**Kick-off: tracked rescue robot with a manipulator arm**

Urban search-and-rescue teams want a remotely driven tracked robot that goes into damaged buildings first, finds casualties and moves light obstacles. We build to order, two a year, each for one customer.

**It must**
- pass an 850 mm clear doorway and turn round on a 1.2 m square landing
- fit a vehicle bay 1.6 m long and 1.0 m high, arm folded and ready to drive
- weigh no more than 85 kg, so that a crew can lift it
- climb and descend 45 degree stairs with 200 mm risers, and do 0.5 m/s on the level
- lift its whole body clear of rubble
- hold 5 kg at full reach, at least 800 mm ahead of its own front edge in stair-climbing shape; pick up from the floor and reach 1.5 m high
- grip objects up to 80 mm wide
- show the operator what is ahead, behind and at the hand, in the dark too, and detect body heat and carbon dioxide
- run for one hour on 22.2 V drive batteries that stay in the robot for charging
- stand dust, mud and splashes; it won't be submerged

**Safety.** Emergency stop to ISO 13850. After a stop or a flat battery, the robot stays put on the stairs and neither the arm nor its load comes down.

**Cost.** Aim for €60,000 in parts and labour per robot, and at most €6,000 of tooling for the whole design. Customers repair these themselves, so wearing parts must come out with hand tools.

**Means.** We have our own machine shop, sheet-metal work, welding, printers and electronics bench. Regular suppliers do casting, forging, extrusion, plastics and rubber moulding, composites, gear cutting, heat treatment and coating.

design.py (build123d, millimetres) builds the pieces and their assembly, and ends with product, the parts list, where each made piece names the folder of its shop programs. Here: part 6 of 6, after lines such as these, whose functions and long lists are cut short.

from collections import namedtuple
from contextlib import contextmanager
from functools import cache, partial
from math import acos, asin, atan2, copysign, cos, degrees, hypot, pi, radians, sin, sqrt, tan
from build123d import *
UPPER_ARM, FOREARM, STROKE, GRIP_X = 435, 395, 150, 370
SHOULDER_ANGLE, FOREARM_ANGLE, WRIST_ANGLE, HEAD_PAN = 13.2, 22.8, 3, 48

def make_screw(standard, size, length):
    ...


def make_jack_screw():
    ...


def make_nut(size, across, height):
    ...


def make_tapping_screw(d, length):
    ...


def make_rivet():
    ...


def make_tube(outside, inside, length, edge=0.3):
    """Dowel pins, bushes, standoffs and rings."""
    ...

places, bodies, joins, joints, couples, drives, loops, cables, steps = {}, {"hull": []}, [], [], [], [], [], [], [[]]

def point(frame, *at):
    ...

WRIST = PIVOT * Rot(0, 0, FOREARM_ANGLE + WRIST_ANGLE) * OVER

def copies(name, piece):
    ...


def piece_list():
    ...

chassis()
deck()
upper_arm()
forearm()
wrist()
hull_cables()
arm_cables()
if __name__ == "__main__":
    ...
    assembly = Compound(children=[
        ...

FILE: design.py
        *copies("Set screw M4x5", make_screw("ISO4026", 4, 5)),  # Set screw M4x5
        *copies("Rivet", make_rivet()),  # Rivet
        *copies("Jack screw", make_jack_screw()),  # Jack screw
        *copies("Jack nut", make_nut(6, 10, 5.2)),  # Jack nut
        *copies("Shoe washer", make_tube(15, 5.3, 1.2, edge=0)),  # Shoe washer
        *copies("Tapping screw", make_tapping_screw(2.9, 13)),  # Tapping screw
        *copies("Small tapping screw", make_tapping_screw(2.2, 6.5)),  # Small tapping screw
    ])
    product = {
        "name": "Tracked rescue robot with a six-axis arm",
        "yearly": 2,
        "pieces": piece_list(),
        "bodies": bodies,
        "joins": joins,
        "joints": joints,
        "loops": loops,
        "couples": couples,
        "drives": drives,
        "stops": [{"joint": "slide", "at": 0, "between": ["Slider-1", "Forearm-1"]}, {"joint": "slide", "at": STROKE, "between": ["Slider-1", "Rail block-1"]}],
        "tools": [{"on": "Gripper body-1", "at": point(WRIST, GRIP_X, 0, 0), "payload_kg": 5}],
        # Drive rail: two 6S packs, 22.2 V, fused at 40 A each (8 mm cables, 2 x 6 mm2), then by 7 mm cores of 16 mm2 through the contactor to the branch fuses.
        #   The contactor's coil lies behind the stop button (two leads to J11 of the main board; coil on J12). Every brake is fed from this rail, and closes when it drops.
        #   70 A branch, two 7 mm cores, to the drive fuses, and from there one cable to each deck controller: tracks 30 A (8 mm, 2 x 4 mm2); flippers and yaw 20 A (7 mm, 2 x 2.5 mm2).
        #   Track motors (30 A peak): 8 mm, 2 x 4 mm2 with brake and encoder. Tilt motors (13 A peak): 6 mm, 2 x 1.5 mm2 with brake and encoder.
        #   Yaw, shoulder and elbow motors (25 A, 30 A peak; the controllers hold each to 12 A from the rail): three 3 mm leads of 2.5 mm2, and a 2.5 mm cable for brake and encoder.
        #   30 A branch, two 4 mm cores of 4 mm2, to the arm controller (shoulder and elbow). Its 10 A outlet feeds, by 1 mm2 cores, the slide controller (motor, brake) and the wrist controller (pitch, roll with its brake, grip).
        #   1 A branch: the rail's voltage to J9. The charge socket reaches both pairs of packs through 10 A fuses (6 mm, 4 x 1 mm2).
        #   The ring encoders of both flipper shafts, yaw, shoulder and elbow go to their motors' controllers by 2 mm leads; slide, pitch, roll and grip have multi-turn absolute encoders on their motors.
        # Logic rail: two 3S packs, 11.1 V, fused at 10 A each, through the fuse block and the main switch to five converters:
        #   19 V 2 A computer; 12 V 1 A radio; 12 V 2 A main board; 12 V 2 A terminal strip, for the head; 24 V 1.5 A controllers' logic, by the bus cable on the deck and by the terminal strip and the signal harness in the arm.
        # Main board: 5 V 0.5 A and 3.3 V from its own regulators. J2 USB to the computer, J4 and J5 CAN, J6 RS485 to the pan servo, J7 inertial unit,
        #   J8 gas sensor, J9 drive voltage, J10 supply of cameras and end lamps, J13 the head's lamps. The 4.5 mm signal harness takes 24 V, 12 V, J5, J6, J8, J13, USB and video from the terminal strip to the head hub.
        "cables": cables,
        "order": steps[0],
        "show": [
            {"move": {"left track": 120, "right track": -120, "front flippers": 40, "rear flippers": 45, "pan": -HEAD_PAN}, "seconds": 1.5},
            {"move": {"shoulder": 90, "elbow": -75, "pitch": -15, "yaw": -25, "slide": STROKE}, "seconds": 2},
            {"move": {"grip": -35}, "seconds": 0.6},
            {"move": {"roll": 90, "pan": 30}, "seconds": 0.8},
            {"move": {"shoulder": 40, "elbow": -25, "pitch": -15, "yaw": 0, "slide": 0, "roll": 0, "left track": 240, "right track": -240, "front flippers": 10}, "seconds": 1.6}],
        "spec": {"grams": 85000, "volts": 22.2, "run_hours": 1},
    }
